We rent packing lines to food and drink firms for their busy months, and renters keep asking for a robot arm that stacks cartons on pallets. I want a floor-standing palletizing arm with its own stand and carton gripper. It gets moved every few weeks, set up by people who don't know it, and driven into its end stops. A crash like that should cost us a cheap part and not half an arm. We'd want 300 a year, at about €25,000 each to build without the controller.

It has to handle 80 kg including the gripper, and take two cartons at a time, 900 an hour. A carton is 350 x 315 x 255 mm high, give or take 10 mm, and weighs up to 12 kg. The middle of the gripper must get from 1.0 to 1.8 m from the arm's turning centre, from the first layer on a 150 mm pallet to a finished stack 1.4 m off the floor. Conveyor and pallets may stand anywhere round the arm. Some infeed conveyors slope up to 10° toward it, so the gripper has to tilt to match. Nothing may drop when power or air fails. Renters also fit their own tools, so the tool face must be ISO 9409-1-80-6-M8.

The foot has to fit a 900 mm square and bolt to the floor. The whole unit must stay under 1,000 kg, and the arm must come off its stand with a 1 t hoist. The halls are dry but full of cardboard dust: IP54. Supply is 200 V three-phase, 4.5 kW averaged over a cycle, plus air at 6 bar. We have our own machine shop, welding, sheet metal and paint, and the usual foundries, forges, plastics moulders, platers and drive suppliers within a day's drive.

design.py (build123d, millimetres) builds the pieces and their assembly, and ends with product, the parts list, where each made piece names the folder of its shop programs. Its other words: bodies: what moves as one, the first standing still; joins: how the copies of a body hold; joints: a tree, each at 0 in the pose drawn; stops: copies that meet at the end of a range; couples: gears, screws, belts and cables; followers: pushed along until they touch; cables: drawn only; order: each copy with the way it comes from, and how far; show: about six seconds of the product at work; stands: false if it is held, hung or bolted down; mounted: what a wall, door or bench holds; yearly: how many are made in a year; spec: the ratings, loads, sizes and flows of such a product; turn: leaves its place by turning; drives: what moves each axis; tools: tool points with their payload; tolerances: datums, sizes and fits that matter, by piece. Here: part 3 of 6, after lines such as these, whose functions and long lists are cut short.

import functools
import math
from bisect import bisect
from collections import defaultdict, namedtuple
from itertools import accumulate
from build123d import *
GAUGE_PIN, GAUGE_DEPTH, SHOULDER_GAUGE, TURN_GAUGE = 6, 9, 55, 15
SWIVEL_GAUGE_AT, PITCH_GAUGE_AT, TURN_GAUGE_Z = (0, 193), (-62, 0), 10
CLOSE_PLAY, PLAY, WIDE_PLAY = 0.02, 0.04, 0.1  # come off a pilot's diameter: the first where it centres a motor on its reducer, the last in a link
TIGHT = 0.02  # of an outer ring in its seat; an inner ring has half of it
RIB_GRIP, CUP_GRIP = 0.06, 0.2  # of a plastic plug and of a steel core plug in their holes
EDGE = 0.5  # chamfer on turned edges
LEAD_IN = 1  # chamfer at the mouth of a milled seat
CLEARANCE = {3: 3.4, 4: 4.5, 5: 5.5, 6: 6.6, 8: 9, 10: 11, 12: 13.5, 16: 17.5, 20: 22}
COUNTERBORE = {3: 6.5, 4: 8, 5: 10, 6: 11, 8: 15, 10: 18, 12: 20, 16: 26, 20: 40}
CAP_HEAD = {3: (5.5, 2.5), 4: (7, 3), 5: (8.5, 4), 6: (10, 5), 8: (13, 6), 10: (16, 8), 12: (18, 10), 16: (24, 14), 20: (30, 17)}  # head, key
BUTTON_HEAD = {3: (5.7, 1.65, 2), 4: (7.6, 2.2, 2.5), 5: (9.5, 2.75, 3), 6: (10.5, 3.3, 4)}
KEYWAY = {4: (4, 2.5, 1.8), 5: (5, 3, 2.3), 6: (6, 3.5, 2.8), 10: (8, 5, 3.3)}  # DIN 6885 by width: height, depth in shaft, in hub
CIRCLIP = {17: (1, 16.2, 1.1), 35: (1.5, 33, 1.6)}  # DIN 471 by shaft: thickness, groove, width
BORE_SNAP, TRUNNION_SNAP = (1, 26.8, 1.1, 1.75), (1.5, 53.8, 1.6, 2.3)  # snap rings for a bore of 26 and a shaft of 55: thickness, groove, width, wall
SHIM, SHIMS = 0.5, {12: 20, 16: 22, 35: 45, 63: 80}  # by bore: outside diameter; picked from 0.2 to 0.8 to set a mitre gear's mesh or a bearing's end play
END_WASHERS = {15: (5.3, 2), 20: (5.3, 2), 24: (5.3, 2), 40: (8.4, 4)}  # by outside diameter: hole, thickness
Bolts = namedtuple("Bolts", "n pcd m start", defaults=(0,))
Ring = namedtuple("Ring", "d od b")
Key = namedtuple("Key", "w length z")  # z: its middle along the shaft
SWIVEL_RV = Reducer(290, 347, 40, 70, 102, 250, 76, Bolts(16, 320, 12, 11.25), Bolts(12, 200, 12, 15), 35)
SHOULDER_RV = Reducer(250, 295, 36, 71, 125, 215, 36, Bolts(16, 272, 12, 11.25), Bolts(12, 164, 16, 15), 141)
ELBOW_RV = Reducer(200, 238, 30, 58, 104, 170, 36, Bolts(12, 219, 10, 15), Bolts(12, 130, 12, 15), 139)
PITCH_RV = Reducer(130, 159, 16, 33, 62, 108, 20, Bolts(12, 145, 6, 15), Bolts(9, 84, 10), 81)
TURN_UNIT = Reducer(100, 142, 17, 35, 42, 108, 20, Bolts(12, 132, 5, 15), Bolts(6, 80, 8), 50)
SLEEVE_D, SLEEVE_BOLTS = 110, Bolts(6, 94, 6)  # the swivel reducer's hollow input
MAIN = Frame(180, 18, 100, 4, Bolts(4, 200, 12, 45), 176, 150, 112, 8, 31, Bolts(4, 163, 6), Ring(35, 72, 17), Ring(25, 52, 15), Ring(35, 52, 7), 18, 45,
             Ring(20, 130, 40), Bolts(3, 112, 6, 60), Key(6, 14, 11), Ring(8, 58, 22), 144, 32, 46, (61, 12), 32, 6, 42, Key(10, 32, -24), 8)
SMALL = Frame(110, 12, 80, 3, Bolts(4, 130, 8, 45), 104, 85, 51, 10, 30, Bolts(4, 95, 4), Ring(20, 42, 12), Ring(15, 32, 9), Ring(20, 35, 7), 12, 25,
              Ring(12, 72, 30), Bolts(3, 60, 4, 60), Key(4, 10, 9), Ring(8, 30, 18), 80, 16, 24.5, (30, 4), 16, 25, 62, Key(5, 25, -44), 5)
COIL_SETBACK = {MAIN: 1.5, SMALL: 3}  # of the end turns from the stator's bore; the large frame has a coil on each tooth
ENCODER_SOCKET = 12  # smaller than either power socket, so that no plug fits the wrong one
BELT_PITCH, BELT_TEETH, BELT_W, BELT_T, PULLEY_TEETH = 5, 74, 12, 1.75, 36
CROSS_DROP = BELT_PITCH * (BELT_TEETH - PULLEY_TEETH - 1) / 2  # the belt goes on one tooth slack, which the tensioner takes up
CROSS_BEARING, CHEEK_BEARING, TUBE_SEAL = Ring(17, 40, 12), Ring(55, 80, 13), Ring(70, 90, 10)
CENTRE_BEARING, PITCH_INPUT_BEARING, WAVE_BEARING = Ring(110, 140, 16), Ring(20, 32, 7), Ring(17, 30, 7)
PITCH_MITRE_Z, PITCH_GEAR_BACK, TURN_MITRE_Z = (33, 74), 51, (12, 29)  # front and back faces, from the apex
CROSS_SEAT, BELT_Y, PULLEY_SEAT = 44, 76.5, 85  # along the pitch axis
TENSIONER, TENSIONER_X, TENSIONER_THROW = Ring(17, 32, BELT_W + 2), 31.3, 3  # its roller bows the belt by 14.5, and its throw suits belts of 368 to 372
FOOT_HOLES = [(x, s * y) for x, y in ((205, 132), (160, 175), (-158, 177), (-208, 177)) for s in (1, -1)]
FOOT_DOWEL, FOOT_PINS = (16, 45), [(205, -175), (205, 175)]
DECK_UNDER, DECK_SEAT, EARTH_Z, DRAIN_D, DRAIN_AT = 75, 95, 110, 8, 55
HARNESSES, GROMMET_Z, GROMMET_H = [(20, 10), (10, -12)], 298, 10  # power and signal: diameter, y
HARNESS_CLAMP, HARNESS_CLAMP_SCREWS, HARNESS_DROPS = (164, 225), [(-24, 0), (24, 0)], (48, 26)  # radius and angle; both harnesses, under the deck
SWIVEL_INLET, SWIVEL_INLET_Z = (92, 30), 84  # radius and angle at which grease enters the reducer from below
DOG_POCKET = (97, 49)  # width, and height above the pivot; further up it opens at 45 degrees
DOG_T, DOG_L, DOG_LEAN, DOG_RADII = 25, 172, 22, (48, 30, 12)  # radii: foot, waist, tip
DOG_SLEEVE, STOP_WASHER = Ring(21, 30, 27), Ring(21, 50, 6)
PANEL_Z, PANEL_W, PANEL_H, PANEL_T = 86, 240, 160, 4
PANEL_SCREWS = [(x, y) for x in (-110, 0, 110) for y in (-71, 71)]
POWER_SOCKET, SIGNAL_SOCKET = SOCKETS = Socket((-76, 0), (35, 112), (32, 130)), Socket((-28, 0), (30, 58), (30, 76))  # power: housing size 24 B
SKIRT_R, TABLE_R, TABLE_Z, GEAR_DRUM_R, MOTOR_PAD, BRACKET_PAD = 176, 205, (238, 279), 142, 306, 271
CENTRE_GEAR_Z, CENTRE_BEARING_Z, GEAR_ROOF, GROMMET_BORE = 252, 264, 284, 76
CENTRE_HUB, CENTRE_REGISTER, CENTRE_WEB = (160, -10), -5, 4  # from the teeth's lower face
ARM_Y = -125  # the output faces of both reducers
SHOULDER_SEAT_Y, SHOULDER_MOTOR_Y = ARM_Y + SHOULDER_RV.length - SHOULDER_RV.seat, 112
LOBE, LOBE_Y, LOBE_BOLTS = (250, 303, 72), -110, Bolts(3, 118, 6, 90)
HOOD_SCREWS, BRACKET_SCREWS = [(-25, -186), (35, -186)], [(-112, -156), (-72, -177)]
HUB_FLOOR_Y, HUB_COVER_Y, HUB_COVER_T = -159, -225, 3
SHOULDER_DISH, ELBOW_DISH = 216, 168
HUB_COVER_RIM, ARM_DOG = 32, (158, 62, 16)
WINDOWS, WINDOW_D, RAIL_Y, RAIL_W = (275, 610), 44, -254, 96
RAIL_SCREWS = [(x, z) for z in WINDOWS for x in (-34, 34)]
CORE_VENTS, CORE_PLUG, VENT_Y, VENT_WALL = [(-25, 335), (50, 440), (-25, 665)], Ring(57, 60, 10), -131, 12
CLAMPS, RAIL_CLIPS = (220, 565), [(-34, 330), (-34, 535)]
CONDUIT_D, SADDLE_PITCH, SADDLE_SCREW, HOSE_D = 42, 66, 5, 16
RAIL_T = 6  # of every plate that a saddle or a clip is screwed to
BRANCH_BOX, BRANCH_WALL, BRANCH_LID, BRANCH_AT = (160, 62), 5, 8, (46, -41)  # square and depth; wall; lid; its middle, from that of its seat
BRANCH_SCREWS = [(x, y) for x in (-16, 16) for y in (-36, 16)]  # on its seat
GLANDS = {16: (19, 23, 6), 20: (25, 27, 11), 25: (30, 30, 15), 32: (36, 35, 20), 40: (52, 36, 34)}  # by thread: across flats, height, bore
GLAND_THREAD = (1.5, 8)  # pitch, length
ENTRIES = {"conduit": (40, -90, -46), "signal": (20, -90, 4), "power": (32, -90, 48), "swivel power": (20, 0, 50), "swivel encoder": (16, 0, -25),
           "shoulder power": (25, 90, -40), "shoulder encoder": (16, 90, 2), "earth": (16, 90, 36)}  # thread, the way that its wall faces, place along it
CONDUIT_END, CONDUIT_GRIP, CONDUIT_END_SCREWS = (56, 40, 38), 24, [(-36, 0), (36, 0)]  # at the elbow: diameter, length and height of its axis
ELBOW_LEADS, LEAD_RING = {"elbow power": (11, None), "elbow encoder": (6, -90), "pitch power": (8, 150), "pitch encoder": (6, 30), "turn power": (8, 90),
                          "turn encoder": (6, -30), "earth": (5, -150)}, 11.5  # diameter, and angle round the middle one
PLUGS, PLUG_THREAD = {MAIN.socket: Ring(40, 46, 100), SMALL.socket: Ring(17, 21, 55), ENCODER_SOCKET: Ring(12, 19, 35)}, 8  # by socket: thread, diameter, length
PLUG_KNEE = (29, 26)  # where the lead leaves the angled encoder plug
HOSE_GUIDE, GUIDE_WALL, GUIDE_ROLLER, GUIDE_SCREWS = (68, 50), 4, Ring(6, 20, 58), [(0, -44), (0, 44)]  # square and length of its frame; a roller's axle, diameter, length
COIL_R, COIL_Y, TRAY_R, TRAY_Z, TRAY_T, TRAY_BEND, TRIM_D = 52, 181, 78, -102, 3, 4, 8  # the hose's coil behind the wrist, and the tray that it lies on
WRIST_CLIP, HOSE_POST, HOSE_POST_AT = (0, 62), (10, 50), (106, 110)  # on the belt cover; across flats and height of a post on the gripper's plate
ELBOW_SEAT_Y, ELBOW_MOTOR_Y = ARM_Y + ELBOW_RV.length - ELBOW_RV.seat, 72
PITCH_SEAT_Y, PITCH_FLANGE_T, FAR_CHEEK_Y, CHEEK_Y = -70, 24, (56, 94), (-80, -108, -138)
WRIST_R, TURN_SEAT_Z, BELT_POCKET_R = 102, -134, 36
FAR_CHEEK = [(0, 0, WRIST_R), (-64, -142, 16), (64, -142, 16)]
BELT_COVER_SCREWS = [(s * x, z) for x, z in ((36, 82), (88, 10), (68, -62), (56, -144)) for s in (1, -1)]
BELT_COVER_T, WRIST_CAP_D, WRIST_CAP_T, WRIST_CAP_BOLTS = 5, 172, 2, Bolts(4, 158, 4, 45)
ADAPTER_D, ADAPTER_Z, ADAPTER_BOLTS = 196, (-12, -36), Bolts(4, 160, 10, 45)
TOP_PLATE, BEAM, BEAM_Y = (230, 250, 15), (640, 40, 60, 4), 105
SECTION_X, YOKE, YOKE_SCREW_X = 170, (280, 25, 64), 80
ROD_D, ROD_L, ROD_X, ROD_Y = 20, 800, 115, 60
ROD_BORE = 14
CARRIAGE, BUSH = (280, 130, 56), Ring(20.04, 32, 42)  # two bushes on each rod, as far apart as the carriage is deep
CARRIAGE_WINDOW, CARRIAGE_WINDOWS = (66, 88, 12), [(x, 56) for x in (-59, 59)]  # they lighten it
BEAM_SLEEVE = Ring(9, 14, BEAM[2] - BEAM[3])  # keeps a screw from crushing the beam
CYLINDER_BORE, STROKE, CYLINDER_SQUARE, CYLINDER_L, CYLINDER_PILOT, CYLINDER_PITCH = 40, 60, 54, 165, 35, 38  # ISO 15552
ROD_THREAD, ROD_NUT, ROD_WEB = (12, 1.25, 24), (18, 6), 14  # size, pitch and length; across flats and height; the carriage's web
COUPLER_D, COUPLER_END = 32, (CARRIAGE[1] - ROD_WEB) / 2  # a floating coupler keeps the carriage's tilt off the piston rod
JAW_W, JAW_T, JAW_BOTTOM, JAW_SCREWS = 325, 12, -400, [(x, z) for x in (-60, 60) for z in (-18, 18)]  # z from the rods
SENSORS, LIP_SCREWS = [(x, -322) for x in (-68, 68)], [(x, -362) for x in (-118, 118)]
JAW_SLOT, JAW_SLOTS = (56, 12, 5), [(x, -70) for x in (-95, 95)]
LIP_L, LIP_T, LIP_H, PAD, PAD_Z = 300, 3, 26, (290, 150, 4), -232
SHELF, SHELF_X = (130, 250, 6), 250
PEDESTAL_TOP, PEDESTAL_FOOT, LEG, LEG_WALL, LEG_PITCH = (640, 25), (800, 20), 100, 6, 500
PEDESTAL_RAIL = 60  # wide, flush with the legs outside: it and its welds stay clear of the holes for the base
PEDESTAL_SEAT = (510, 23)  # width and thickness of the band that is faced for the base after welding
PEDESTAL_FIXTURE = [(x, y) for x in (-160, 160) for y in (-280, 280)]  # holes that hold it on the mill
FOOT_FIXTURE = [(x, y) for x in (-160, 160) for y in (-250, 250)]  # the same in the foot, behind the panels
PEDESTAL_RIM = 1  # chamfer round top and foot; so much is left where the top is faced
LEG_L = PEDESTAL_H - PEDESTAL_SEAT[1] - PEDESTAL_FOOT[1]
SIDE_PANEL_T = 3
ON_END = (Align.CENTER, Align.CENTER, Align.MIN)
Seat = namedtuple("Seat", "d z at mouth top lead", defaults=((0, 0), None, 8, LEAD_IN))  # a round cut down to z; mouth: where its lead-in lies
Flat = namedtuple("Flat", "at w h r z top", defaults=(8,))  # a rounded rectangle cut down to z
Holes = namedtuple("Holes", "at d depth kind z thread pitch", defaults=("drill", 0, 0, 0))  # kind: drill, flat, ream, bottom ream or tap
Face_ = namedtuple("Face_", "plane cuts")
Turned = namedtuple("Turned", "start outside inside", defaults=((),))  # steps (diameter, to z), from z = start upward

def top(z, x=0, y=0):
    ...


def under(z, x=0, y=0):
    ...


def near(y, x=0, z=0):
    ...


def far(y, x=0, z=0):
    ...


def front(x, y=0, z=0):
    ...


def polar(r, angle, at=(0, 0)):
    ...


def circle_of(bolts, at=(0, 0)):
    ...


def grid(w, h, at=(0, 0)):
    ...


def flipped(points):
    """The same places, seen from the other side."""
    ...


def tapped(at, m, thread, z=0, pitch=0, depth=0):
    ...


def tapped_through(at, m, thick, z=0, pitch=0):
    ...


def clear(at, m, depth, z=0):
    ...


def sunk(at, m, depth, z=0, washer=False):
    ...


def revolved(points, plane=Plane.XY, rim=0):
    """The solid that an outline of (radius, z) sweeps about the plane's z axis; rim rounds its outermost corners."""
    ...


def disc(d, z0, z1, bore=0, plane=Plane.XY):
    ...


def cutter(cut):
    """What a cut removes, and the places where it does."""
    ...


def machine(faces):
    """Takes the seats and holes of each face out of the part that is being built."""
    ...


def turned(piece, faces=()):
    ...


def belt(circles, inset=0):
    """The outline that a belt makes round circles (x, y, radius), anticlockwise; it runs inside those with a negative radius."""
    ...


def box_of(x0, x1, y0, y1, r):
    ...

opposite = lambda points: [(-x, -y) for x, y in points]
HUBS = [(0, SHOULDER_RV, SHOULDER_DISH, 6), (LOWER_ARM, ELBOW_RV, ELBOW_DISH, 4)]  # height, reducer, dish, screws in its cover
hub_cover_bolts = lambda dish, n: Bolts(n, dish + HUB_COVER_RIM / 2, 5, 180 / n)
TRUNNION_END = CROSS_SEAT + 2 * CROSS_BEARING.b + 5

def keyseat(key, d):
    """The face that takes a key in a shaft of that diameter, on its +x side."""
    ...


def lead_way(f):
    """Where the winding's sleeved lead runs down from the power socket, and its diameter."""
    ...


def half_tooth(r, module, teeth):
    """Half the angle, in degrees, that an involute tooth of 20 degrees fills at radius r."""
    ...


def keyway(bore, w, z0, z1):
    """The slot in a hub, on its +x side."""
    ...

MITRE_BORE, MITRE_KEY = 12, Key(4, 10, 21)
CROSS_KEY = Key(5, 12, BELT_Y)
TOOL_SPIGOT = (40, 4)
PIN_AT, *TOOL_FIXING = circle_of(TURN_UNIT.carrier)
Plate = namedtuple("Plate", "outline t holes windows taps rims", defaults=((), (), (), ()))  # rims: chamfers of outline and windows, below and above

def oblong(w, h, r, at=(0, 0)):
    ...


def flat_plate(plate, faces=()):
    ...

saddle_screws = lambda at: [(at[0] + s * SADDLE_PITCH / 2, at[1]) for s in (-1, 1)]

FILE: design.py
HATCH, HATCH_W, HATCH_SCREWS, HATCH_T = (50, 0), 74, grid(88, 88), 4
HATCH_COVER, GASKET_T, GASKET_SQUEEZE = 100, 1, 0.2
BOARD, BOARD_AT, BOARD_SCREWS, BOARD_T, STANDOFF = (68, 48), (0, 10), grid(60, 40), 1.6, 8
BOARD_PLUGS, BOARD_BATTERY = ((0, -9), (0, 9)), (24, 9)  # from the controller, to the harness; from the pack
BATTERY_AT, BATTERY_SCREWS = (0, -26), [(-31, 0), (31, 0)]
shifted = lambda points, by: [(x + by[0], y + by[1]) for x, y in points]
BRACKET_CLAMP, BRACKET_CLIP = (-96, -252), (-96, -306)
BEAM_SCREWS = [(s * SECTION_X + k * YOKE_SCREW_X, y) for s in (-1, 1) for k in (-1, 1) for y in (-BEAM_Y, BEAM_Y)]
SHELF_SCREWS = grid(96, 50)
JAW_TOP, JAW_SHOULDER = 30, -22
JAW_OUTLINE = [(JAW_W / 2 - 4, JAW_BOTTOM + 4, 4), (JAW_W / 2 - 6, JAW_SHOULDER - 44, 6), (JAW_W / 2 - 36, JAW_SHOULDER - 6, 6), (94, JAW_SHOULDER + 8, -8),
               (80, JAW_TOP - 6, 6),
               (-80, JAW_TOP - 6, 6), (-94, JAW_SHOULDER + 8, -8), (36 - JAW_W / 2, JAW_SHOULDER - 6, 6), (6 - JAW_W / 2, JAW_SHOULDER - 44, 6),
               (4 - JAW_W / 2, JAW_BOTTOM + 4, 4)]
DOG_WAIST = polar(DOG_POCKET[0] / 2 + DOG_RADII[1], DOG_LEAN, polar(DOG_POCKET[1], 90 + DOG_LEAN))  # leaning, its flank lies on the pocket's wall
DOG_OUTLINE = [(0, 0, DOG_RADII[0]), (*DOG_WAIST, -DOG_RADII[1]), (0, DOG_L, DOG_RADII[2]), (-DOG_WAIST[0], DOG_WAIST[1], -DOG_RADII[1])]
ANCHOR_HOLE, ANCHORS = 26, grid(710, 710) + [polar(355, a) for a in range(0, 360, 90)]
PLATES = {
    "pedestal top": Plate(oblong(PEDESTAL_TOP[0], PEDESTAL_TOP[0], 45), PEDESTAL_TOP[1],
                          rims=(PEDESTAL_RIM, PEDESTAL_RIM + PEDESTAL_TOP[1] - PEDESTAL_SEAT[1])),
    "pedestal foot": Plate(oblong(PEDESTAL_FOOT[0], PEDESTAL_FOOT[0], 30), PEDESTAL_FOOT[1],
                           [(ANCHOR_HOLE, ANCHORS)], [oblong(400, 400, 40)], rims=(PEDESTAL_RIM,) * 2),
    "pedestal panel": Plate(oblong(LEG_PITCH - LEG, LEG_L - LEG, 2), SIDE_PANEL_T),
    "connector plate": Plate(oblong(PANEL_W, PANEL_H, 6), PANEL_T, [(6.6, PANEL_SCREWS)],
                             [*(oblong(*s.cut, 3, s.at) for s in SOCKETS), oblong(HATCH_W, HATCH_W, 4, HATCH)],
                             [(4, [p for s in SOCKETS for p in grid(*s.pitch, s.at)] + shifted(HATCH_SCREWS, HATCH))]),
    "battery gasket": Plate(oblong(HATCH_COVER, HATCH_COVER, 5), GASKET_T, [(4.5, HATCH_SCREWS)], [oblong(HATCH_W, HATCH_W, 4)]),
    "battery cover": Plate(oblong(HATCH_COVER, HATCH_COVER, 5), HATCH_T, [(4.5, HATCH_SCREWS)], (),
                           [(3, shifted(BOARD_SCREWS, BOARD_AT) + shifted(BATTERY_SCREWS, BATTERY_AT))]),
    "conduit bracket": Plate([(*BRACKET_SCREWS[0], 11), (BRACKET_CLIP[0] - 10, BRACKET_CLIP[1], 11), (BRACKET_CLIP[0] + 10, BRACKET_CLIP[1], 11),
                              (*BRACKET_SCREWS[1], 11)], RAIL_T, [(9, BRACKET_SCREWS)], (),
                             [(SADDLE_SCREW, [(BRACKET_CLAMP[0], BRACKET_CLAMP[1] + s * SADDLE_PITCH / 2) for s in (1, -1)]), (6, [BRACKET_CLIP])]),
    "swivel dog": Plate(DOG_OUTLINE, DOG_T, [(DOG_SLEEVE.od + 0.6, [(0, 0)])]),
    "lobe cap": Plate(2 * LOBE[2] - 8, HUB_COVER_T, [(6.6, circle_of(LOBE_BOLTS))]),
    "shoulder cover": Plate(SHOULDER_DISH + HUB_COVER_RIM, HUB_COVER_T, [(5.5, circle_of(hub_cover_bolts(*HUBS[0][2:])))]),
    "elbow cover": Plate(ELBOW_DISH + HUB_COVER_RIM, HUB_COVER_T, [(5.5, circle_of(hub_cover_bolts(*HUBS[1][2:])))]),
    "conduit rail": Plate(box_of(-RAIL_W / 2, RAIL_W / 2, CLAMPS[0] - 22, WINDOWS[1] + RAIL_W / 2, 22), RAIL_T, [(6.6, RAIL_SCREWS)], (),
                          [(SADDLE_SCREW, [p for z in CLAMPS for p in saddle_screws((0, z))]), (6, RAIL_CLIPS)], rims=(EDGE, EDGE)),
    "wrist cap": Plate(WRIST_CAP_D, WRIST_CAP_T, [(4.5, circle_of(WRIST_CAP_BOLTS)), (20, [(0, 0)])]),
    "wrist belt cover": Plate([(x, z, r - 2) for x, z, r in FAR_CHEEK], BELT_COVER_T,
                              [(5.5, BELT_COVER_SCREWS), (6.6, [WRIST_CLIP]), (GAUGE_PIN + 2, [(-PITCH_GAUGE_AT[0], 0)])]),
    "gripper plate": Plate(oblong(*TOP_PLATE[:2], 10), TOP_PLATE[2], [(100, [(0, 0)])]),
    "gripper shelf": Plate(oblong(*SHELF[:2], 6), SHELF[2], [(9, [(0, -BEAM_Y), (0, BEAM_Y)])], (), [(5, SHELF_SCREWS)]),
    "jaw plate": Plate(JAW_OUTLINE, JAW_T, (), [oblong(*JAW_SLOT, at) for at in JAW_SLOTS], [(5, LIP_SCREWS), (18, SENSORS, 1)], rims=(EDGE, EDGE)),
    "jaw pad": Plate(oblong(*PAD[:2], 10), PAD[2])}
GRIPPER_PLATE_HOLES = [Face_(top(TOP_PLATE[2]),
    [clear([p for p in BEAM_SCREWS if abs(p[0]) < SECTION_X], 8, TOP_PLATE[2]), clear(circle_of(ADAPTER_BOLTS), ADAPTER_BOLTS.m, TOP_PLATE[2]),
     tapped_through([HOSE_POST_AT], 6, TOP_PLATE[2])])]
JAW_HOLES = [Face_(top(JAW_T), [clear(JAW_SCREWS, 8, JAW_T)])]
PEDESTAL_EYE = Plane((-PEDESTAL_TOP[0] / 2, -222, PEDESTAL_SEAT[1] / 2), (0, 0, 1), (-1, 0, 0))
PEDESTAL_HOLES = [Face_(top(PEDESTAL_TOP[1]), [Holes(PEDESTAL_FIXTURE, 6.6, PEDESTAL_TOP[1] + 1)]), Face_(PEDESTAL_EYE, [tapped(GUIDE_SCREWS, 8, 14)])]
PEDESTAL_FOOT_HOLES = [Face_(top(PEDESTAL_FOOT[1]), [Holes(FOOT_FIXTURE, 6.6, PEDESTAL_FOOT[1] + 1)])]
ANCHOR_MOUTHS = Face_(top(PEDESTAL_FOOT[1]), [Seat(ANCHOR_HOLE, -PEDESTAL_FOOT[1] - 1, at, 0) for at in ANCHORS])
SEAT_BAND, SEAT_CHAMFER = (PEDESTAL_TOP[0] + 20, PEDESTAL_SEAT[0], 5), 1
SEAT_OUTLINE = oblong(*SEAT_BAND)
PEDESTAL_FACE = Face_(top(PEDESTAL_SEAT[1]), [Flat((0, 0), *SEAT_BAND, 0), tapped_through(FOOT_HOLES, 20, PEDESTAL_SEAT[1]),
                                              Holes(FOOT_PINS, FOOT_DOWEL[0], PEDESTAL_SEAT[1] + 2, "ream")])


@functools.cache
def make_pedestal_top():
    with BuildPart() as plate:
        add(flat_plate(PLATES["pedestal top"], [*PEDESTAL_HOLES, PEDESTAL_FACE]))
        extrude(top(PEDESTAL_TOP[1] - SEAT_CHAMFER) * belt(SEAT_OUTLINE), 2 * SEAT_CHAMFER, taper=-45, mode=Mode.SUBTRACT)
    return plate.part


@functools.cache
def make_swivel_dog():
    return flat_plate(PLATES["swivel dog"])


@functools.cache
def make_pedestal_foot():
    return flat_plate(PLATES["pedestal foot"], [*PEDESTAL_FOOT_HOLES, ANCHOR_MOUTHS])


@functools.cache
def make_pedestal_panel():
    return flat_plate(PLATES["pedestal panel"])


@functools.cache
def make_connector_plate():
    return flat_plate(PLATES["connector plate"])


@functools.cache
def make_battery_gasket():
    return flat_plate(PLATES["battery gasket"])


@functools.cache
def make_battery_cover():
    return flat_plate(PLATES["battery cover"])


@functools.cache
def make_conduit_bracket():
    return flat_plate(PLATES["conduit bracket"])


@functools.cache
def make_lobe_cap():
    return flat_plate(PLATES["lobe cap"])


@functools.cache
def make_shoulder_cover():
    return flat_plate(PLATES["shoulder cover"])


@functools.cache
def make_elbow_cover():
    return flat_plate(PLATES["elbow cover"])


@functools.cache
def make_conduit_rail():
    return flat_plate(PLATES["conduit rail"])


@functools.cache
def make_wrist_cap():
    return flat_plate(PLATES["wrist cap"])


@functools.cache
def make_wrist_belt_cover():
    return flat_plate(PLATES["wrist belt cover"])


@functools.cache
def make_gripper_shelf():
    return flat_plate(PLATES["gripper shelf"])

@functools.cache
def make_jaw_plate():
    return flat_plate(PLATES["jaw plate"], JAW_HOLES)


@functools.cache
def make_jaw_pad():
    return flat_plate(PLATES["jaw pad"])


@functools.cache
def make_gripper_plate():
    with BuildPart() as plate:
        add(flat_plate(PLATES["gripper plate"]))
        machine(GRIPPER_PLATE_HOLES)
    return plate.part


def bent_section(line, t, radius):
    """A strip of thickness t that lies left of a line of square bends."""
    turns = [(Vector(b) - Vector(a)).cross(Vector(c) - Vector(b)).Z > 0 for a, b, c in zip(line, line[1:], line[2:])]
    left = [(Vector(b) - Vector(a)).normalized().rotate(Axis.Z, 90) * t for a, b in zip(line, line[1:])]
    other = [Vector(p) + (u if u == v else u + v) for p, u, v in zip(line, left[:1] + left, left + left[-1:])]
    with BuildSketch() as strip:
        with BuildLine():
            Polyline([*line, *other[::-1]], close=True)
        make_face()
        for p, q, inside in zip(line[1:], other[1:], turns):
            fillet(strip.vertices().sort_by_distance(p)[0], radius + t * inside)
            fillet(strip.vertices().sort_by_distance(q)[0], radius + t * (not inside))
    return strip.face()


HOOD_X, HOOD_T, HOOD_LINE = (-42, 48), 2, [(-202, BRACKET_PAD), (-150, BRACKET_PAD), (-150, 386), (86, 386), (86, 330)]
LIP_LINE, LIP_TABS = [(-LIP_T, 52), (-LIP_T, -LIP_T - 2), (JAW_T, -LIP_T - 2)], 22


@functools.cache
def make_harness_hood():
    with BuildPart() as hood:
        extrude(front(HOOD_X[0]) * bent_section(HOOD_LINE, HOOD_T, HOOD_T), HOOD_X[1] - HOOD_X[0], dir=(1, 0, 0))
        machine([Face_(top(BRACKET_PAD + HOOD_T), [clear(HOOD_SCREWS, 8, HOOD_T)])])
    return hood.part


@functools.cache
def make_carton_lip():
    """It guards the jaw's lower edge, z = 0, and ends behind the pad's face; y = 0 is the jaw's outer face."""
    with BuildPart() as lip:
        extrude(front(-LIP_L / 2) * bent_section(LIP_LINE, LIP_T, LIP_T), LIP_L, dir=(1, 0, 0))
        with BuildSketch(near(5)):
            with Locations((0, LIP_H + 20)):
                Rectangle(LIP_L + 2, 40)
            with Locations(*((x, LIP_H + 20) for x, _ in LIP_SCREWS)):
                Rectangle(LIP_TABS, 40, mode=Mode.SUBTRACT)
        extrude(amount=10, mode=Mode.SUBTRACT)
        machine([Face_(near(-LIP_T, 0, -JAW_BOTTOM), [clear(LIP_SCREWS, 5, LIP_T)])])
    return lip.part


TRAY_SCREWS = BELT_COVER_SCREWS[4:6]
TRAY_LINE = [(FAR_CHEEK_Y[1] + BELT_COVER_T, TRAY_SCREWS[0][1] + 10), (FAR_CHEEK_Y[1] + BELT_COVER_T, TRAY_Z), (COIL_Y + TRAY_R, TRAY_Z)]


@functools.cache
def make_hose_tray():
    """It hangs on two of the belt cover's screws"""
    with BuildPart() as tray:
        extrude(front(-TRAY_R) * bent_section([*TRAY_LINE[:2], (COIL_Y, TRAY_Z)], TRAY_T, TRAY_BEND), 2 * TRAY_R, dir=(1, 0, 0))
        with BuildSketch(top(TRAY_Z, 0, COIL_Y)):
            Circle(TRAY_R)
            Rectangle(2 * TRAY_R, TRAY_R, align=(Align.CENTER, Align.MAX), mode=Mode.SUBTRACT)
        extrude(amount=TRAY_T)
        machine([Face_(near(TRAY_LINE[0][0]), [clear(TRAY_SCREWS, 5, TRAY_T)])])
    return tray.part


# ================================================================ sawn and milled pieces
def box_tube(w, h, wall, length):
    with BuildPart() as tube:
        with BuildSketch():
            RectangleRounded(w, h, 1.5 * wall)
            RectangleRounded(w - 2 * wall, h - 2 * wall, wall / 2, mode=Mode.SUBTRACT)
        extrude(amount=length / 2, both=True)
    return tube.part


def vent(wide):
    """It lets the air out in welding"""
    return [Face_(front(wide / 2), [Holes([(0, 0)], 8, LEG_WALL + 1)])]


BEAM_HOLE_LINE = [(0, x) for x, y in BEAM_SCREWS if y > 0]
BEAM_HOLES = [Face_(front(BEAM[2] / 2), [clear(BEAM_HOLE_LINE, 8, BEAM[2]), Holes(BEAM_HOLE_LINE, BEAM_SLEEVE.od + 0.5, BEAM[3] + 1)])]


@functools.cache
def make_pedestal_leg():
    with BuildPart() as leg:
        add(box_tube(LEG, LEG, LEG_WALL, LEG_L))
        machine(vent(LEG))
    return leg.part


@functools.cache
def make_pedestal_rail():
    with BuildPart() as rail:
        add(box_tube(PEDESTAL_RAIL, LEG, LEG_WALL, LEG_PITCH - LEG))
        machine(vent(PEDESTAL_RAIL))
    return rail.part


@functools.cache
def make_gripper_beam():
    with BuildPart() as beam:
        add(box_tube(BEAM[2], BEAM[1], BEAM[3], BEAM[0]))
        machine(BEAM_HOLES)
    return beam.part


GUIDE_ROD = Turned(-ROD_L / 2, [(ROD_D, ROD_L / 2)], [(ROD_BORE, ROD_L / 2)])
RODS = [(s * ROD_X, 0) for s in (-1, 1)]
# Yoke and carriage lie with the rods along z; y is up.
YOKE_FACES = [Face_(top(YOKE[1]),
    [Holes(RODS, ROD_D + 0.05, YOKE[1] + 2, "ream"), Seat(CYLINDER_PILOT, -YOKE[1] - 1, mouth=0), sunk(grid(CYLINDER_PITCH, CYLINDER_PITCH), 6, 8),
                                   clear(grid(CYLINDER_PITCH, CYLINDER_PITCH), 6, YOKE[1]), tapped_through(JAW_SCREWS, 8, YOKE[1])])]
YOKE_HOLES = [Face_(far(YOKE[2] / 2, 0, YOKE[1] / 2), [tapped([(s * YOKE_SCREW_X, 0) for s in (-1, 1)], 8, 20)]),
              Face_(near(-YOKE[2] / 2, 0, YOKE[1] / 2), [tapped(RODS, 8, YOKE[2] / 2 - ROD_D / 2 + 3, depth=YOKE[2] / 2 - 4)])]
COUPLER_WELL = Holes([(0, 0)], COUPLER_D + 8, COUPLER_END, "flat")  # and the same for its nut
CARRIAGE_FACES = [Face_(top(CARRIAGE[1]), [Holes(RODS, BUSH.od - 0.5, CARRIAGE[1] + 1, "flat"), *(Seat(BUSH.od + PLAY, -CARRIAGE[1] - 1, at, 0) for at in RODS),
                                           COUPLER_WELL, Holes([(0, 0)], ROD_THREAD[0] + 1, ROD_WEB + 1, z=-COUPLER_END), tapped(JAW_SCREWS, 8, 20)]),
                  Face_(under(0), [COUPLER_WELL]),
                  Face_(near(-CARRIAGE[2] / 2), [Flat(at, *CARRIAGE_WINDOW, -CARRIAGE[2] - 1) for at in CARRIAGE_WINDOWS])]


@functools.cache
def make_guide_rod():
    return turned(GUIDE_ROD)


@functools.cache
def make_rod_yoke():
    with BuildPart() as yoke:
        Box(YOKE[0], YOKE[2], YOKE[1], align=ON_END)
        machine(YOKE_FACES + YOKE_HOLES)
    return yoke.part


@functools.cache
def make_jaw_carriage():
    with BuildPart() as carriage:
        Box(CARRIAGE[0], CARRIAGE[2], CARRIAGE[1], align=ON_END)
        machine(CARRIAGE_FACES)
    return carriage.part


@functools.cache
def make_battery_board():
    """The bare board behind the connector plate"""
    return flat_plate(Plate(oblong(*BOARD, 2), BOARD_T, [(3.2, BOARD_SCREWS)]))


# ================================================================ bought parts, drawn simply
def hexagon(af, z0, z1):
    with BuildPart() as prism:
        with BuildSketch(top(z0)):
            RegularPolygon(af / 2, 6, major_radius=False)
        extrude(amount=z1 - z0)
    return prism.part


def block(w, d, z0, z1, r, at=(0, 0)):
    with BuildPart() as prism:
        with BuildSketch(top(z0, *at)):
            RectangleRounded(w, d, r)
        extrude(amount=z1 - z0)
    return prism.part


def unit(solids, hollows=()):
    with BuildPart() as part:
        add(solids)
        if hollows:
            add(hollows, mode=Mode.SUBTRACT)
    return part.part


def pins(spots, d, z0, z1):
    pin = disc(d, z0, z1)
    return [Pos(*at) * pin for at in spots]


@functools.cache
def make_cap_screw(m, length):
    head, key = CAP_HEAD[m]
    return unit([revolved([(0, -length), (m / 2, -length), (m / 2, 0), (head / 2, 0), (head / 2, 0.9 * m), (head / 2 - 0.1 * m, m), (0, m)])],
                [hexagon(key, 0.45 * m, m + 1)])


@functools.cache
def make_button_screw(m, length):
    head, high, key = BUTTON_HEAD[m]
    return unit([revolved([(0, -length), (m / 2, -length), (m / 2, 0), (head / 2, 0), (head / 2, 0.15 * high), (0.4 * head, 0.65 * high), (0.22 * head, high),
                           (0, high)])], [hexagon(key, 0.4 * high, high + 1)])


@functools.cache
def make_set_screw(m, length):
    return unit([disc(m, -length, 0)], [hexagon(m / 2, -m / 2, 1)])


@functools.cache
def make_ring(d, od, b):
    return disc(od, 0, b, d)


@functools.cache
def make_nut(m, af, high):
    return unit([hexagon(af, 0, high)], [disc(m, -1, high + 1)])


@functools.cache
def make_key(w, length):
    """It lies on x = 0, along z."""
    with BuildPart() as key:
        with BuildSketch(Plane((0, 0, 0), (0, 0, 1), (1, 0, 0))):
            SlotOverall(length, w)
        extrude(amount=KEYWAY[w][0])
    return key.part


@functools.cache
def make_circlip(d, od, t):
    return unit([disc(od, 0, t, d)], [Solid.make_box(od, d / 7, t + 2, Plane((-od, -d / 14, -1)))])


def make_shaft_circlip(d):
    return make_circlip(CIRCLIP[d][1], 1.18 * d, CIRCLIP[d][0])


def make_bore_snap_ring():
    t, groove, _, wall = BORE_SNAP
    return make_circlip(groove - 2 * wall, groove, t)


def make_trunnion_snap_ring():
    t, groove, _, wall = TRUNNION_SNAP
    return make_circlip(groove, groove + 2 * wall, t)


def make_end_washer(od):
    return make_ring(END_WASHERS[od][0], od, END_WASHERS[od][1])


def make_wave_washer(ring):
    """It stands 0.3 higher than its room, and so preloads the bearings; its waves are left undrawn"""
    return make_ring(ring.od - 6, ring.od - 0.4, 1.3)


def race(ring, outer):
    """One ring of a ball bearing; the row of balls is drawn with the outer one."""
    mid, half = (ring.d + ring.od) / 4, ring.b / 2
    ball = min(0.14 * (ring.od - ring.d), 0.34 * ring.b)
    land, c = 0.6 * ball, min(EDGE, ring.b / 14)
    if outer:
        row = [(mid + land, half + 0.8 * ball), (mid, half + ball), (mid - land, half + 0.8 * ball), (mid - ball, half + 0.3 * ball)]
        side = [(ring.od / 2, ring.b - c), (ring.od / 2 - c, ring.b), (mid + land, ring.b), *row]
    else:
        side = [((ring.d - TIGHT / 2) / 2, ring.b - c), (ring.d / 2 + c, ring.b), (mid - land - 0.04, ring.b), (mid - land - 0.04, half + 0.8 * ball),
                (mid - ball - 0.04, half + 0.3 * ball)]
    return revolved([*side, *((r, ring.b - z) for r, z in side[::-1])])


@functools.cache
def make_outer_ring(ring):
    return race(ring, True)


@functools.cache
def make_inner_ring(ring):
    return race(ring, False)


@functools.cache
def make_lip_seal(ring):
    """Drawn free: its jacket is 0.2 over its seat, its lip 0.6 under its shaft. It opens toward +z."""
    r, big, b, t = ring.d / 2 - 0.3, ring.od / 2 + 0.1, ring.b, min(1, (ring.od - ring.d) / 12)
    return revolved([(r + 2 * t, 0), (big, 0), (big, b), (big - 1.5 * t, b), (big - 1.5 * t, 1.5 * t), (r + 3 * t, 1.5 * t), (r + 2.5 * t, b - t), (r + t, b - t),
                     (r, b - 2 * t), (r, b - 3 * t)])


# Motor parts
@functools.cache
def make_stator(f, stack):
    r, bore, t = (f.stator - WIDE_PLAY) / 2, f.gap / 2, f.turns
    coils = bore + COIL_SETBACK[f]
    return revolved([(bore, 0), (coils, 0), (coils, 2 - t), (coils + 2, -t), (r - 7, -t), (r - 4, 3 - t), (r - 4, 0), (r, 0),
                     (r, stack), (r - 4, stack), (r - 4, stack + t - 3), (r - 7, stack + t), (coils + 2, stack + t), (coils, stack + t - 2),
                     (coils, stack), (bore, stack)])


@functools.cache
def make_rotor(f, stack):
    return disc(f.gap - 1.6, 0, stack, f.hub)


brake_hub_d = lambda f: 1.8 * f.brake.d
encoder_screws = lambda f: [(0, s * (f.encoder.od / 2 + 4)) for s in (1, -1)]
BRAKE_SINK = {MAIN: 8, SMALL: 6}


@functools.cache
def make_brake_body(f):
    b, spots, (lead_at, lead_d) = f.brake.b, circle_of(f.brake_bolts), lead_way(f)
    return unit([disc(f.brake.od, 0, b, brake_hub_d(f) + 2)],
                [disc(f.brake_bolts.pcd - 2 * f.brake_bolts.m, 0.15 * b, 0.35 * b), *pins(spots, CLEARANCE[f.brake_bolts.m], -1, b),
                                                               *pins(spots, COUNTERBORE[f.brake_bolts.m], b - BRAKE_SINK[f], b + 1),
                                                               *pins(encoder_screws(f), 3, b - 8, b + 1), *pins([lead_at], lead_d + 1, -1, b + 1)])


@functools.cache
def make_brake_disc(f):
    b = f.brake.b
    return unit([disc(brake_hub_d(f), 0, b / 2), disc(f.brake_bolts.pcd - 2 * f.brake_bolts.m - 2, 0.15 * b + 0.1, 0.35 * b - 0.1)],
                [disc(f.brake.d, -1, b), keyway(f.brake.d, f.brake_key.w, -1, b)])


@functools.cache
def make_encoder_body(f):
    d, od, b = f.encoder
    return unit([disc(od, 0, b), block(10, od + 16, 0, 3, 3)], [disc(d + 7, -1, b - 4), disc(od - 5, 7, 11), *pins(encoder_screws(f), 3.4, -1, 4)])


@functools.cache
def make_encoder_disc(f):
    """Its hub slides on, and is bonded with retaining compound."""
    d, od, b = f.encoder
    return unit([disc(d + 6, -2, b - 6), disc(od - 7, 8.5, 9.5)], [disc(d + PLAY, -3, b)])


SOCKET_H, SOCKET_TAIL = 24, 10
SOCKET_ELBOW, ANGLED_REACH = 25, 44
socket_mouth = lambda d: (far(0, 0, SOCKET_ELBOW), ANGLED_REACH) if d == MAIN.socket else (Plane.XY, SOCKET_H)


@functools.cache
def make_motor_socket(d):
    """d is the thread in the cover. The large one is angled, and takes its plug along y."""
    shell, (mouth, reach) = PLUGS[d].d, socket_mouth(d)
    knee = [block(shell + 2, shell + 2, 4, SOCKET_ELBOW + shell / 2 + 1, 8)] if d == MAIN.socket else []
    return unit([disc(d, -SOCKET_TAIL, 0), hexagon(d + 4, 0, 4), *knee, disc(shell, 4, reach, plane=mouth)],
                [mouth * block(2, 3, reach - 8, reach + 1, 0.5, (shell / 2 - 0.5, 0))])


@functools.cache
def make_motor_plug(d):
    """For the socket with that thread; its coupling nut is drawn as one with it"""
    thread, od, length = PLUGS[d]
    tail = disc(od - 5, 0, PLUG_KNEE[0], plane=far(0, 0, PLUG_KNEE[1])) if d == ENCODER_SOCKET else hexagon(0.85 * od, 0.85 * length, length)
    return unit([revolved([(0, 0), (od / 2, 0), (od / 2, 0.4 * length), (0, 0.4 * length)], rim=1), disc(od - 4, 0, length - 1), tail], [disc(thread, -1, PLUG_THREAD)])


# Cycloidal reducers; lobes, ring pins and the teeth of the first stage are left undrawn
def rv_sizes(rv):
    """The central void's radius, the carrier's radius in its bearings, the cranks' orbit and the room for them."""
    void, journal = (SLEEVE_D if rv == SWIVEL_RV else rv.bore) / 2, 0.445 * rv.out
    return void, journal, (void + journal) / 2, journal - void


def rv_bearing(rv):
    return Ring(2 * rv_sizes(rv)[1], 1.055 * rv.out, 0.12 * rv.length)


cranks_of = lambda rv, start=0: circle_of(Bolts(3, 2 * rv_sizes(rv)[2], 0, start))
carrier_thread = lambda rv: round(1.2 * rv.carrier.m) + 3 + 7 * (rv.carrier.m == 12) + 3 * (rv.carrier.m == 16) + 2 * (rv.carrier.m == 10)
RV_BEARINGS, RV_DISCS, RV_SEAL = (0.22, 0.66), (0.365, 0.505), 0.79  # as parts of the length
RING_CORD = 2.5
# An input that a gear drives, and no motor shaft carries, runs in the carrier on open ball bearings: their size, and where they lie.
INPUT_BEARINGS = {SWIVEL_RV: (CENTRE_BEARING, [0.14 * SWIVEL_RV.length]),
                  PITCH_RV: (PITCH_INPUT_BEARING, [0.355 * PITCH_RV.length - PITCH_INPUT_BEARING.b, 0.645 * PITCH_RV.length])}


@functools.cache
def make_rv_case(rv):
    L, r, seat, groove = rv.length, rv.pilot / 2 - CLOSE_PLAY / 2, rv_bearing(rv).od / 2, rv.seat - 10
    outline = [(seat, 0), (r - 1, 0), (r, 1), (r, groove - 1.7), (r - 0.8 * RING_CORD, groove - 1.7), (r - 0.8 * RING_CORD, groove + 1.7), (r, groove + 1.7),
               (r, rv.seat), (rv.flange / 2, rv.seat), (rv.flange / 2, rv.head),
               (r, rv.head), (r, 0.88 * L), (seat, 0.88 * L), (seat, 0.66 * L), (0.49 * rv.out, 0.66 * L), (0.49 * rv.out, 0.34 * L), (seat, 0.34 * L)]
    return unit([revolved(outline)], pins(circle_of(rv.case), CLEARANCE[rv.case.m], rv.seat - 1, rv.head + 1))


@functools.cache
def make_o_ring(rv):
    """Drawn free; the bore squeezes it by a fifth."""
    with BuildPart() as ring:
        Torus(rv.pilot / 2 - CLOSE_PLAY / 2 - 0.3 * RING_CORD, RING_CORD / 2)
    return ring.part


@functools.cache
def make_rv_carrier(rv):
    L, r, (void, journal, _, room) = rv.length, (rv.out - (WIDE_PLAY if rv.out > 100 else PLAY)) / 2, rv_sizes(rv)
    hold = revolved([(void, 0.14 * L), (0.48 * rv.out, 0.14 * L), (0.48 * rv.out, 0.22 * L), (journal, 0.22 * L), (journal, 0.355 * L), (void, 0.355 * L)])
    output = revolved([(rv.bore / 2, 0.645 * L), (journal, 0.645 * L), (journal, 0.78 * L), (0.48 * rv.out, 0.78 * L), (0.48 * rv.out, 0.785 * L),
                       (r, 0.785 * L), (r, L - 1), (r - 1, L), (rv.bore / 2, L)])
    hollows = [*pins(cranks_of(rv), 0.36 * room, 0, 0.72 * L), *pins(circle_of(rv.carrier), rv.carrier.m, L - carrier_thread(rv), L + 1)]
    if rv in INPUT_BEARINGS:
        ring, seats = INPUT_BEARINGS[rv]
        hollows += [disc((ring.d + ring.od) / 2, 0, 0.4 * L if rv == SWIVEL_RV else 0.85 * L), *(disc(ring.od, z, z + ring.b) for z in seats)]
    if rv == SWIVEL_RV:
        hollows += pins(flipped([polar(*SWIVEL_INLET)]), 8, 0.6 * L, L + 1)
    return unit([hold, output, *pins(cranks_of(rv, 60), 0.6 * room, 0.3 * L, 0.7 * L)], hollows)


@functools.cache
def make_rv_disc(rv):
    void, _, _, room = rv_sizes(rv)
    t = 0.13 * rv.length
    return unit([disc(0.98 * rv.out - 1, 0, t, 2 * void + 4)],
                [*pins(cranks_of(rv), 0.5 * room, -1, t + 1), *pins(cranks_of(rv, 60), 0.6 * room + 5, -1, t + 1)])


@functools.cache
def make_rv_crank(rv):
    L, (void, _, orbit, room) = rv.length, rv_sizes(rv)
    return unit([disc(2 * (orbit - void) - 1, 0.03 * L, 0.12 * L), disc(0.36 * room, 0.1 * L, 0.72 * L), disc(0.5 * room, 0.365 * L, 0.635 * L)])


@functools.cache
def make_rv_bearing(rv):
    d, od, b = rv_bearing(rv)
    mid, neck = (d + od) / 4, (od - d) / 10
    return revolved([(d / 2 + 0.03, 0), (mid - neck, 0), (mid - neck, b / 4), (mid + neck, b / 4), (mid + neck, 0), (od / 2, 0), (od / 2, b), (mid + neck, b),
                     (mid + neck, 0.75 * b), (mid - neck, 0.75 * b), (mid - neck, b), (d / 2 + 0.03, b)])


@functools.cache
def make_rv_seal(rv):
    """Its lip is drawn free, and presses on the carrier."""
    r, big, b = rv.out / 2, rv_bearing(rv).od / 2, 0.08 * rv.length
    heel, lip = r + 0.3 * (big - r), r - 0.15 * (big - r)
    return revolved([(heel, 0), (big, 0), (big, b), (heel, b), (lip, 0.6 * b), (lip, 0.4 * b)])


INPUT_TIP = 16  # how far a main input gear reaches into its reducer
MOTOR_GAP = {SHOULDER_RV: SHOULDER_MOTOR_Y - ARM_Y - SHOULDER_RV.length, ELBOW_RV: ELBOW_MOTOR_Y - ARM_Y - ELBOW_RV.length}
INPUT_SCREW = {SHOULDER_RV: 100, ELBOW_RV: 80}


@functools.cache
def make_input_gear(rv):
    z, r = -MOTOR_GAP[rv], rv.bore / 2 - 0.5
    return unit([disc(52, z + MAIN.shoulder, z + MAIN.reach + 10), revolved([(0, z + MAIN.reach), (r, z + MAIN.reach), (r, INPUT_TIP - LEAD_IN), (r - LEAD_IN, INPUT_TIP), (0, INPUT_TIP)])],
                [under(z + MAIN.shoulder) * cutter(Seat(MAIN.end + CLOSE_PLAY, MAIN.shoulder - MAIN.reach - 1, mouth=0, lead=EDGE))[0],
                 keyway(MAIN.end, MAIN.key.w, z, z + MAIN.reach + 1), disc(CLEARANCE[MAIN.end_screw], z, INPUT_TIP + 1)])


SLEEVE_TOP = DECK_SEAT + SWIVEL_RV.length - CENTRE_GEAR_Z - CENTRE_REGISTER


@functools.cache
def make_input_sleeve():
    return unit([disc(SLEEVE_D - TIGHT / 2, SLEEVE_TOP, 0.5 * SWIVEL_RV.length, SWIVEL_RV.bore),
                 disc(SLEEVE_D + 3.6, 0.125 * SWIVEL_RV.length, 0.14 * SWIVEL_RV.length, SWIVEL_RV.bore),
                 disc(SLEEVE_D + 3.6, 0.14 * SWIVEL_RV.length + CENTRE_BEARING.b, 0.635 * SWIVEL_RV.length, SWIVEL_RV.bore)],
                pins(circle_of(SLEEVE_BOLTS), SLEEVE_BOLTS.m, SLEEVE_TOP - 1, SLEEVE_TOP + 14))


# The wrist reducers' input shafts are drawn along z from the apex of the mitre gear that they carry.
PITCH_INPUT_D, PITCH_INPUT_KEY, PITCH_RV_Z = 16, Key(5, 12, 42), -PITCH_SEAT_Y - PITCH_RV.seat
TURN_UNIT_Z = -TURN_SEAT_Z - TURN_UNIT.seat - CROSS_DROP
WAVE_SEATS = (TURN_MITRE_Z[1] - TURN_UNIT_Z, 25)  # of the wave generator's bearings, in the unit's cover and in its output


def keyed_input(solids, d, key, start):
    with BuildPart() as shaft:
        add(solids)
        add(disc(5, start - 1, start + 13), mode=Mode.SUBTRACT)
        machine([keyseat(key, d)])
    return shaft.part


@functools.cache
def make_pitch_input():
    start, L = PITCH_MITRE_Z[0] + 0.5, PITCH_RV.length
    return keyed_input([disc(PITCH_INPUT_D, start, PITCH_GEAR_BACK), disc(PITCH_RV.bore, PITCH_GEAR_BACK, PITCH_RV_Z + 0.8 * L),
                        disc(PITCH_RV.bore + 3, PITCH_RV_Z + 0.355 * L, PITCH_RV_Z + 0.645 * L)], PITCH_INPUT_D, PITCH_INPUT_KEY, start)


@functools.cache
def make_wave_generator():
    start, z, (upper, lower) = TURN_MITRE_Z[0] + 0.5, TURN_UNIT_Z, WAVE_SEATS
    return keyed_input([disc(MITRE_BORE, start, z + upper), disc(WAVE_BEARING.d, z + upper, z + lower + WAVE_BEARING.b),
                        disc(TURN_UNIT.bore, z + upper + WAVE_BEARING.b, z + lower), disc(79, z + 13, z + 23)], MITRE_BORE, MITRE_KEY, start)


@functools.cache
def make_circular_spline():
    u, r, seat, z = TURN_UNIT, TURN_UNIT.pilot / 2 - PLAY / 2, WAVE_BEARING.od / 2, WAVE_SEATS[0]
    outline = [(seat - 2, 0), (r - 1, 0), (r, 1), (r, u.seat), (u.flange / 2, u.seat), (u.flange / 2, u.head), (u.out / 2 + 0.03, u.head), (u.out / 2 + 0.03, 34),
               (u.out / 2 + 3, 31), (u.out / 2 + 0.03, 28), (u.out / 2 + 0.03, 24), (41, 24), (41, 7), (seat + 5, 7), (seat + 5, z + WAVE_BEARING.b),
               (seat, z + WAVE_BEARING.b), (seat, z), (seat - 2, z)]
    return unit([revolved(outline)], pins(circle_of(u.case), CLEARANCE[u.case.m], u.seat - 1, u.head + 1))


@functools.cache
def make_flexspline():
    u, r, seat, z = TURN_UNIT, TURN_UNIT.out / 2, WAVE_BEARING.od / 2, WAVE_SEATS[1] + WAVE_BEARING.b
    outline = [(seat, 24.05), (39.7, 24.05), (39.7, 8), (40.7, 8), (40.7, 24.05), (r, 24.05), (r, 28.05), (r + 2.95, 31), (r, 33.95), (r, u.length),
               (TOOL_SPIGOT[0] / 2, u.length), (TOOL_SPIGOT[0] / 2, u.length - 5), (0, u.length - 5), (0, z + 1), (seat - 2, z + 1), (seat - 2, z), (seat, z)]
    return unit([revolved(outline)],
                pins(TOOL_FIXING, u.carrier.m, u.length - 15, u.length + 1))


@functools.cache
def make_mitre(gear, faces, bore, hub, key):
    """A stock mitre gear, apex at the origin, with a tooth on +x; the flanks follow the back cone's involute. Its shim lies within the faces."""
    m, n, faces = gear.module, gear.teeth, (faces[0], faces[1] - SHIM)
    cone = m * n / math.sqrt(2)
    slant = lambda rise: math.radians(45) + math.atan(rise / cone)
    rises = [-1.25 * m, -0.6 * m, 0, 0.5 * m, m]
    flank_ = [(math.tan(slant(rise)), math.sqrt(2) * half_tooth(cone + rise, m, n * math.sqrt(2))) for rise in rises]
    spoke = [*((t, -a) for t, a in flank_), *flank_[::-1]]
    on_cone = lambda distance, rise: ((distance + rise * distance / cone) / math.sqrt(2), (distance - rise * distance / cone) / math.sqrt(2))
    toe, heel, deep = cone - gear.width, cone, -1.7 * m
    blank = [(bore / 2, faces[0]), (on_cone(toe, deep)[0] - 0.3, faces[0]), on_cone(toe, deep), on_cone(toe, m + 0.3), on_cone(heel, m + 0.3),
             on_cone(heel, deep - m), (hub / 2, on_cone(heel, deep - m)[1]), (hub / 2, faces[1] - EDGE), (hub / 2 - EDGE, faces[1]),
             (bore / 2, faces[1])]
    star = lambda z: Wire.make_polygon([(*polar(z * t, k * 360 / n + a), z) for k in range(n) for t, a in spoke])
    with BuildPart() as mitre:
        add(Solid.make_loft([star(0.4 * cone), star(faces[1] + 1)], ruled=True))
        add(revolved(blank), mode=Mode.INTERSECT)
        add(keyway(bore, key, 0, faces[1] + 1), mode=Mode.SUBTRACT)
    return mitre.part


PULLEY_R = BELT_PITCH * PULLEY_TEETH / 2 / math.pi - 0.57  # over the teeth


@functools.cache
def make_timing_pulley():
    hub, z0, z1 = TRUNNION_END - 5, BELT_Y - 0.5, BELT_Y + BELT_W + 0.5
    grooves = pins(circle_of(Bolts(PULLEY_TEETH, 2 * PULLEY_R - 1.2, 0)), 3.1, z0, z1)
    return unit([disc(24, hub, z0), disc(2 * PULLEY_R, z0, z1), disc(2 * PULLEY_R + 5, z0 - 1, z0), disc(2 * PULLEY_R + 5, z1, z1 + 1)],
                [disc(CROSS_BEARING.d, hub - 1, z1), disc(34, PULLEY_SEAT, z1 + 2), keyway(CROSS_BEARING.d, CROSS_KEY.w, hub - 1, z1), *grooves])


@functools.cache
def make_timing_belt():
    """Round pulleys at the origin and on +y, and inside the tensioner's roller; its teeth are left undrawn"""
    wheels = [(0, 0, PULLEY_R + BELT_T), (TENSIONER_X, CROSS_DROP / 2, -TENSIONER.od / 2), (0, CROSS_DROP, PULLEY_R + BELT_T)]
    back, face = belt(wheels), belt(wheels, BELT_T)
    with BuildPart() as band:
        with BuildSketch(top(BELT_Y)):
            add(back)
            add(face, mode=Mode.SUBTRACT)
        extrude(amount=BELT_W)
    return band.part


TENSIONER_H = BELT_Y + BELT_W + 1.5 - TRUNNION_END


@functools.cache
def make_tensioner_hub():
    """Turned about its screw by the hexagon on top, it moves the roller in and out."""
    middle = top(0, 0, TENSIONER_THROW)
    return unit([disc(TENSIONER.d, 0, TENSIONER_H, plane=middle), disc(TENSIONER.d + 4, 0, TENSIONER_H - TENSIONER.b - 0.7, plane=middle),
                 hexagon(17, TENSIONER_H - 0.3, TENSIONER_H + 3.5)], [disc(6.4, -1, TENSIONER_H), disc(COUNTERBORE[6], TENSIONER_H, TENSIONER_H + 4)])


@functools.cache
def make_tensioner_roller():
    return disc(TENSIONER.od, TENSIONER_H - TENSIONER.b - 0.5, TENSIONER_H - 0.5, TENSIONER.d + PLAY, top(0, 0, TENSIONER_THROW))


@functools.cache
def make_grease_nipple():
    return unit([disc(10, -5.5, 0), hexagon(11, 0, 3), revolved([(0, 3), (3, 3), (2.4, 6.5), (3.25, 8), (2.2, 10.5), (0, 10.5)])])


@functools.cache
def make_screw_plug():
    return unit([disc(10, -8, 0), disc(14, 0, 3)], [hexagon(5, -2, 4)])


@functools.cache
def make_hole_plug(d):
    """Its ribs are drawn squeezed"""
    return unit([disc(d + RIB_GRIP, -8, 0), disc(d + 3.4, 0, 1.5)], [disc(d - 2.2, -9, 0)])


@functools.cache
def make_earth_lug():
    barrel = front(0, 0, 3.7)
    return unit([disc(12, 0, 1), block(12, 5, 0, 1, 0.5, (7, 0)), disc(7, 10, 21, plane=barrel)], [disc(6.4, -1, 2), disc(5, 12, 22, plane=barrel)])


@functools.cache
def make_harness_clamp():
    """Both harnesses run along x; its two halves are drawn as one"""
    return unit([block(64, 32, 0, 4, 5), block(26, 32, 0, HARNESS_DROPS[0] + 16, 3)],
                [*pins(HARNESS_CLAMP_SCREWS, 6.6, -1, 5), *(disc(d, -14, 14, plane=front(0, 0, z)) for (d, _), z in zip(HARNESSES, HARNESS_DROPS))])


@functools.cache
def make_wear_ring():
    """Its ribs lie in the conduit's corrugations."""
    root, rim = CONDUIT_D / 2 - 2, CONDUIT_D / 2 + 9
    return revolved([(root, -14), (rim, -14), (rim, 14), (root, 14)], rim=5)


@functools.cache
def make_harness_grommet():
    """Drawn free: the hole squeezes it, and it grips both harnesses."""
    return unit([disc(GROMMET_BORE + 1, 0, GROMMET_H)], [disc(d, -1, GROMMET_H + 1, plane=top(0, 0, y)) for d, y in HARNESSES])


@functools.cache
def make_core_plug():
    """Drawn free: its thin wall springs in the bore."""
    bore, od, high = CORE_PLUG
    return turned(Turned(-high, [(od + CUP_GRIP, 0)], [(0, (od - bore) / 2 - high), (bore, 0)]))


@functools.cache
def make_saddle():
    """The conduit runs along y."""
    r = CONDUIT_D / 2 + 0.3
    arch = lambda grow, wide: [disc(2 * (r + grow), -wide, wide, plane=far(0, 0, r)),
                               Solid.make_box(2 * (r + grow), 2 * wide, r + (not grow), Plane((-r - grow, -wide, -(not grow))))]
    return unit([*arch(2, 10), block(SADDLE_PITCH + 18, 20, 0, 2, 0.5)],
                [*arch(0, 11), block(SADDLE_PITCH, 30, -5, 0, 1), *pins(saddle_screws((0, 0)), CLEARANCE[SADDLE_SCREW], -1, 3)])


HOSE_CLIP = (18, 30)  # the hose's middle, beside and above the screw


@functools.cache
def make_hose_clip():
    """The hose runs along x; the rubber lining that grips it is drawn squeezed"""
    eye = front(0, *HOSE_CLIP)
    return unit([disc(18, 0, 3), block(14, 3, 2, HOSE_CLIP[1], 0.5, (0, 7.5)), disc(HOSE_D + 7, -7, 7, plane=eye)],
                [disc(HOSE_D, -8, 8, plane=eye), disc(6.6, -1, 4)])


GUIDE_AXIS = front(0, 0, HOSE_GUIDE[0] / 2)
GUIDE_AXLES = [GUIDE_AXIS.location * Rot(0, 0, 90 * k) * far(0, (HOSE_D + GUIDE_ROLLER.od) / 2 + 1, (-1) ** k * (GUIDE_ROLLER.od / 2 + 1)).location for k in range(4)]


@functools.cache
def make_guide_frame():
    """The hose runs along x, between two crossed pairs of rollers."""
    (square, long), window = HOSE_GUIDE, HOSE_GUIDE[0] - 2 * GUIDE_WALL
    return unit([GUIDE_AXIS * block(square, square, -long / 2, long / 2, 3), block(22, 2 * GUIDE_SCREWS[1][1] + 20, 0, GUIDE_WALL, 4)],
                [GUIDE_AXIS * block(window, window, -long, long, 1), *pins(GUIDE_SCREWS, CLEARANCE[8], -1, GUIDE_WALL + 1),
                 *(axle * disc(GUIDE_ROLLER.d, -square, square) for axle in GUIDE_AXLES)])


@functools.cache
def make_guide_roller():
    return unit([disc(GUIDE_ROLLER.d, -HOSE_GUIDE[0] / 2, HOSE_GUIDE[0] / 2), disc(GUIDE_ROLLER.od, -GUIDE_ROLLER.b / 2, GUIDE_ROLLER.b / 2)])


@functools.cache
def make_edge_trim():
    r, start, middle = TRAY_R - 1, TRAY_LINE[0][0] + 3 * TRAY_T, top(TRAY_Z + TRAY_T / 2)
    with BuildPart() as trim:
        with BuildLine(middle) as path:
            Line((r, start), (r, COIL_Y))
            CenterArc((0, COIL_Y), r, 0, 180)
            Line((-r, COIL_Y), (-r, start))
        with BuildSketch(far(start, r, middle.origin.Z)):
            Circle(TRIM_D / 2)
        sweep(path=path.line)
        add(make_hose_tray(), mode=Mode.SUBTRACT)
    return trim.part


@functools.cache
def make_hose_post():
    af, high = HOSE_POST
    return unit([disc(6, -8, 0), hexagon(af, 0, high)], [disc(6, high - 12, high + 1)])

def entry(name):
    """Where a gland stands on the branch box; z points out of its wall."""
    _, facing, along = ENTRIES[name]
    return Rot(0, 0, facing) * front(BRANCH_BOX[0] / 2, along, (BRANCH_BOX[1] + BRANCH_WALL) / 2).location


LID_SCREWS, FLOOR_SCREWS = grid(*[BRANCH_BOX[0] - 15] * 2), shifted(BRANCH_SCREWS, *opposite([BRANCH_AT]))


@functools.cache
def make_branch_box():
    (square, deep), wide = BRANCH_BOX, BRANCH_BOX[0] - 2 * BRANCH_WALL
    room = unit([block(wide, wide, BRANCH_WALL, deep + 1, 3)], pins(LID_SCREWS, 11, 0, deep + 2))
    return unit([block(square, square, 0, deep, 8)],
                [room, *pins(LID_SCREWS, 5, deep - 12, deep + 1), *pins(FLOOR_SCREWS, CLEARANCE[6], -1, BRANCH_WALL + 1),
                 *(entry(name) * disc(thread, -BRANCH_WALL - 1, 1) for name, (thread, _, _) in ENTRIES.items())])


@functools.cache
def make_branch_lid():
    """Its gasket is left undrawn"""
    square = BRANCH_BOX[0]
    return unit([block(square, square, 0, BRANCH_LID, 8)], [block(square - 20, square - 20, -1, BRANCH_LID / 2, 16), *pins(LID_SCREWS, CLEARANCE[5], -1, BRANCH_LID + 1)])


@functools.cache
def make_gland(thread):
    """Drawn tightened on its cable; the largest takes the conduit."""
    af, high, bore = GLANDS[thread]
    return unit([disc(thread, -GLAND_THREAD[1], 0), hexagon(af, 0, high / 4), disc(af - 3, 0, high), hexagon(af, 0.4 * high, 0.85 * high)],
                [disc(bore, -high, high + 1), *([disc(CONDUIT_D, high - CONDUIT_GRIP, high + 1)] if thread == ENTRIES["conduit"][0] else [])])


CONDUIT_MOUTH = Plane((0, CONDUIT_END[1] / 2, CONDUIT_END[2]), (1, 0, 0), (0, -1, 0))  # z runs from the leads' side into the conduit
lead_at = lambda name: (0, 0) if ELBOW_LEADS[name][1] is None else polar(LEAD_RING, ELBOW_LEADS[name][1])


@functools.cache
def make_conduit_end():
    """The conduit comes in along y, and each lead goes on through a hole of its own in the seal."""
    d, long, high = CONDUIT_END
    return unit([block(2 * CONDUIT_END_SCREWS[1][0] + 16, long, 0, 6, 5), block(d / 2, long, 0, high, 2), disc(d, 0, long, plane=CONDUIT_MOUTH)],
                [disc(CONDUIT_D, long - CONDUIT_GRIP, long + 1, plane=CONDUIT_MOUTH), *pins(CONDUIT_END_SCREWS, CLEARANCE[6], -1, 7),
                 *(CONDUIT_MOUTH * Pos(*lead_at(name)) * disc(lead, -1, long) for name, (lead, _) in ELBOW_LEADS.items())])


@functools.cache
def make_base_socket(socket):
    (w, h), (across, along) = socket.cut, socket.pitch
    return unit([block(across + 12, along + 12, 0, 4, 4), block(w + 6, h + 6, 4, 26, 5), block(w - 1, h - 1, -22, 0, 3)],
                [block(w - 2, h - 2, 14, 27, 3), *pins(grid(across, along), 4.5, -1, 5)])


@functools.cache
def make_battery():
    return unit([block(70, 10, 0, 2, 3), block(52, 18, 0, 18, 3)], pins(BATTERY_SCREWS, 3.4, -1, 3))


@functools.cache
def make_standoff():
    return unit([disc(3, -4, 0), hexagon(5.5, 0, STANDOFF)], [disc(3, STANDOFF - 6, STANDOFF + 1)])


ROD_OUT, PISTON_ROD = 30, 16  # drawn in, the rod's shoulder stands ROD_OUT before the front face
PORT_D, PORTS = 13.16, [far(CYLINDER_SQUARE / 2, 0, z) for z in (-16.5, 16.5 - CYLINDER_L)]  # G1/4


@functools.cache
def make_cylinder_body():
    w, L, corners = CYLINDER_SQUARE, CYLINDER_L, grid(CYLINDER_PITCH, CYLINDER_PITCH)
    return unit([block(w, w, -33, 0, 5), block(w - 6, w - 6, 33 - L, -33, 12), block(w, w, -L, 33 - L, 5), disc(CYLINDER_PILOT - 0.1, 0, 21)],
                [disc(CYLINDER_BORE, 33 - L, 33 - L + STROKE + 20), disc(PISTON_ROD, -60, 22), *pins(corners, 6, -16, 1),
                 *(disc(PORT_D, -10, 1, plane=port) for port in PORTS)])


@functools.cache
def make_cylinder_rod():
    z = 33 - CYLINDER_L
    return unit([disc(CYLINDER_BORE - 0.1, z, z + 20), disc(PISTON_ROD - 0.06, z + 20, ROD_OUT), disc(ROD_THREAD[0], ROD_OUT, ROD_OUT + ROD_THREAD[2])])
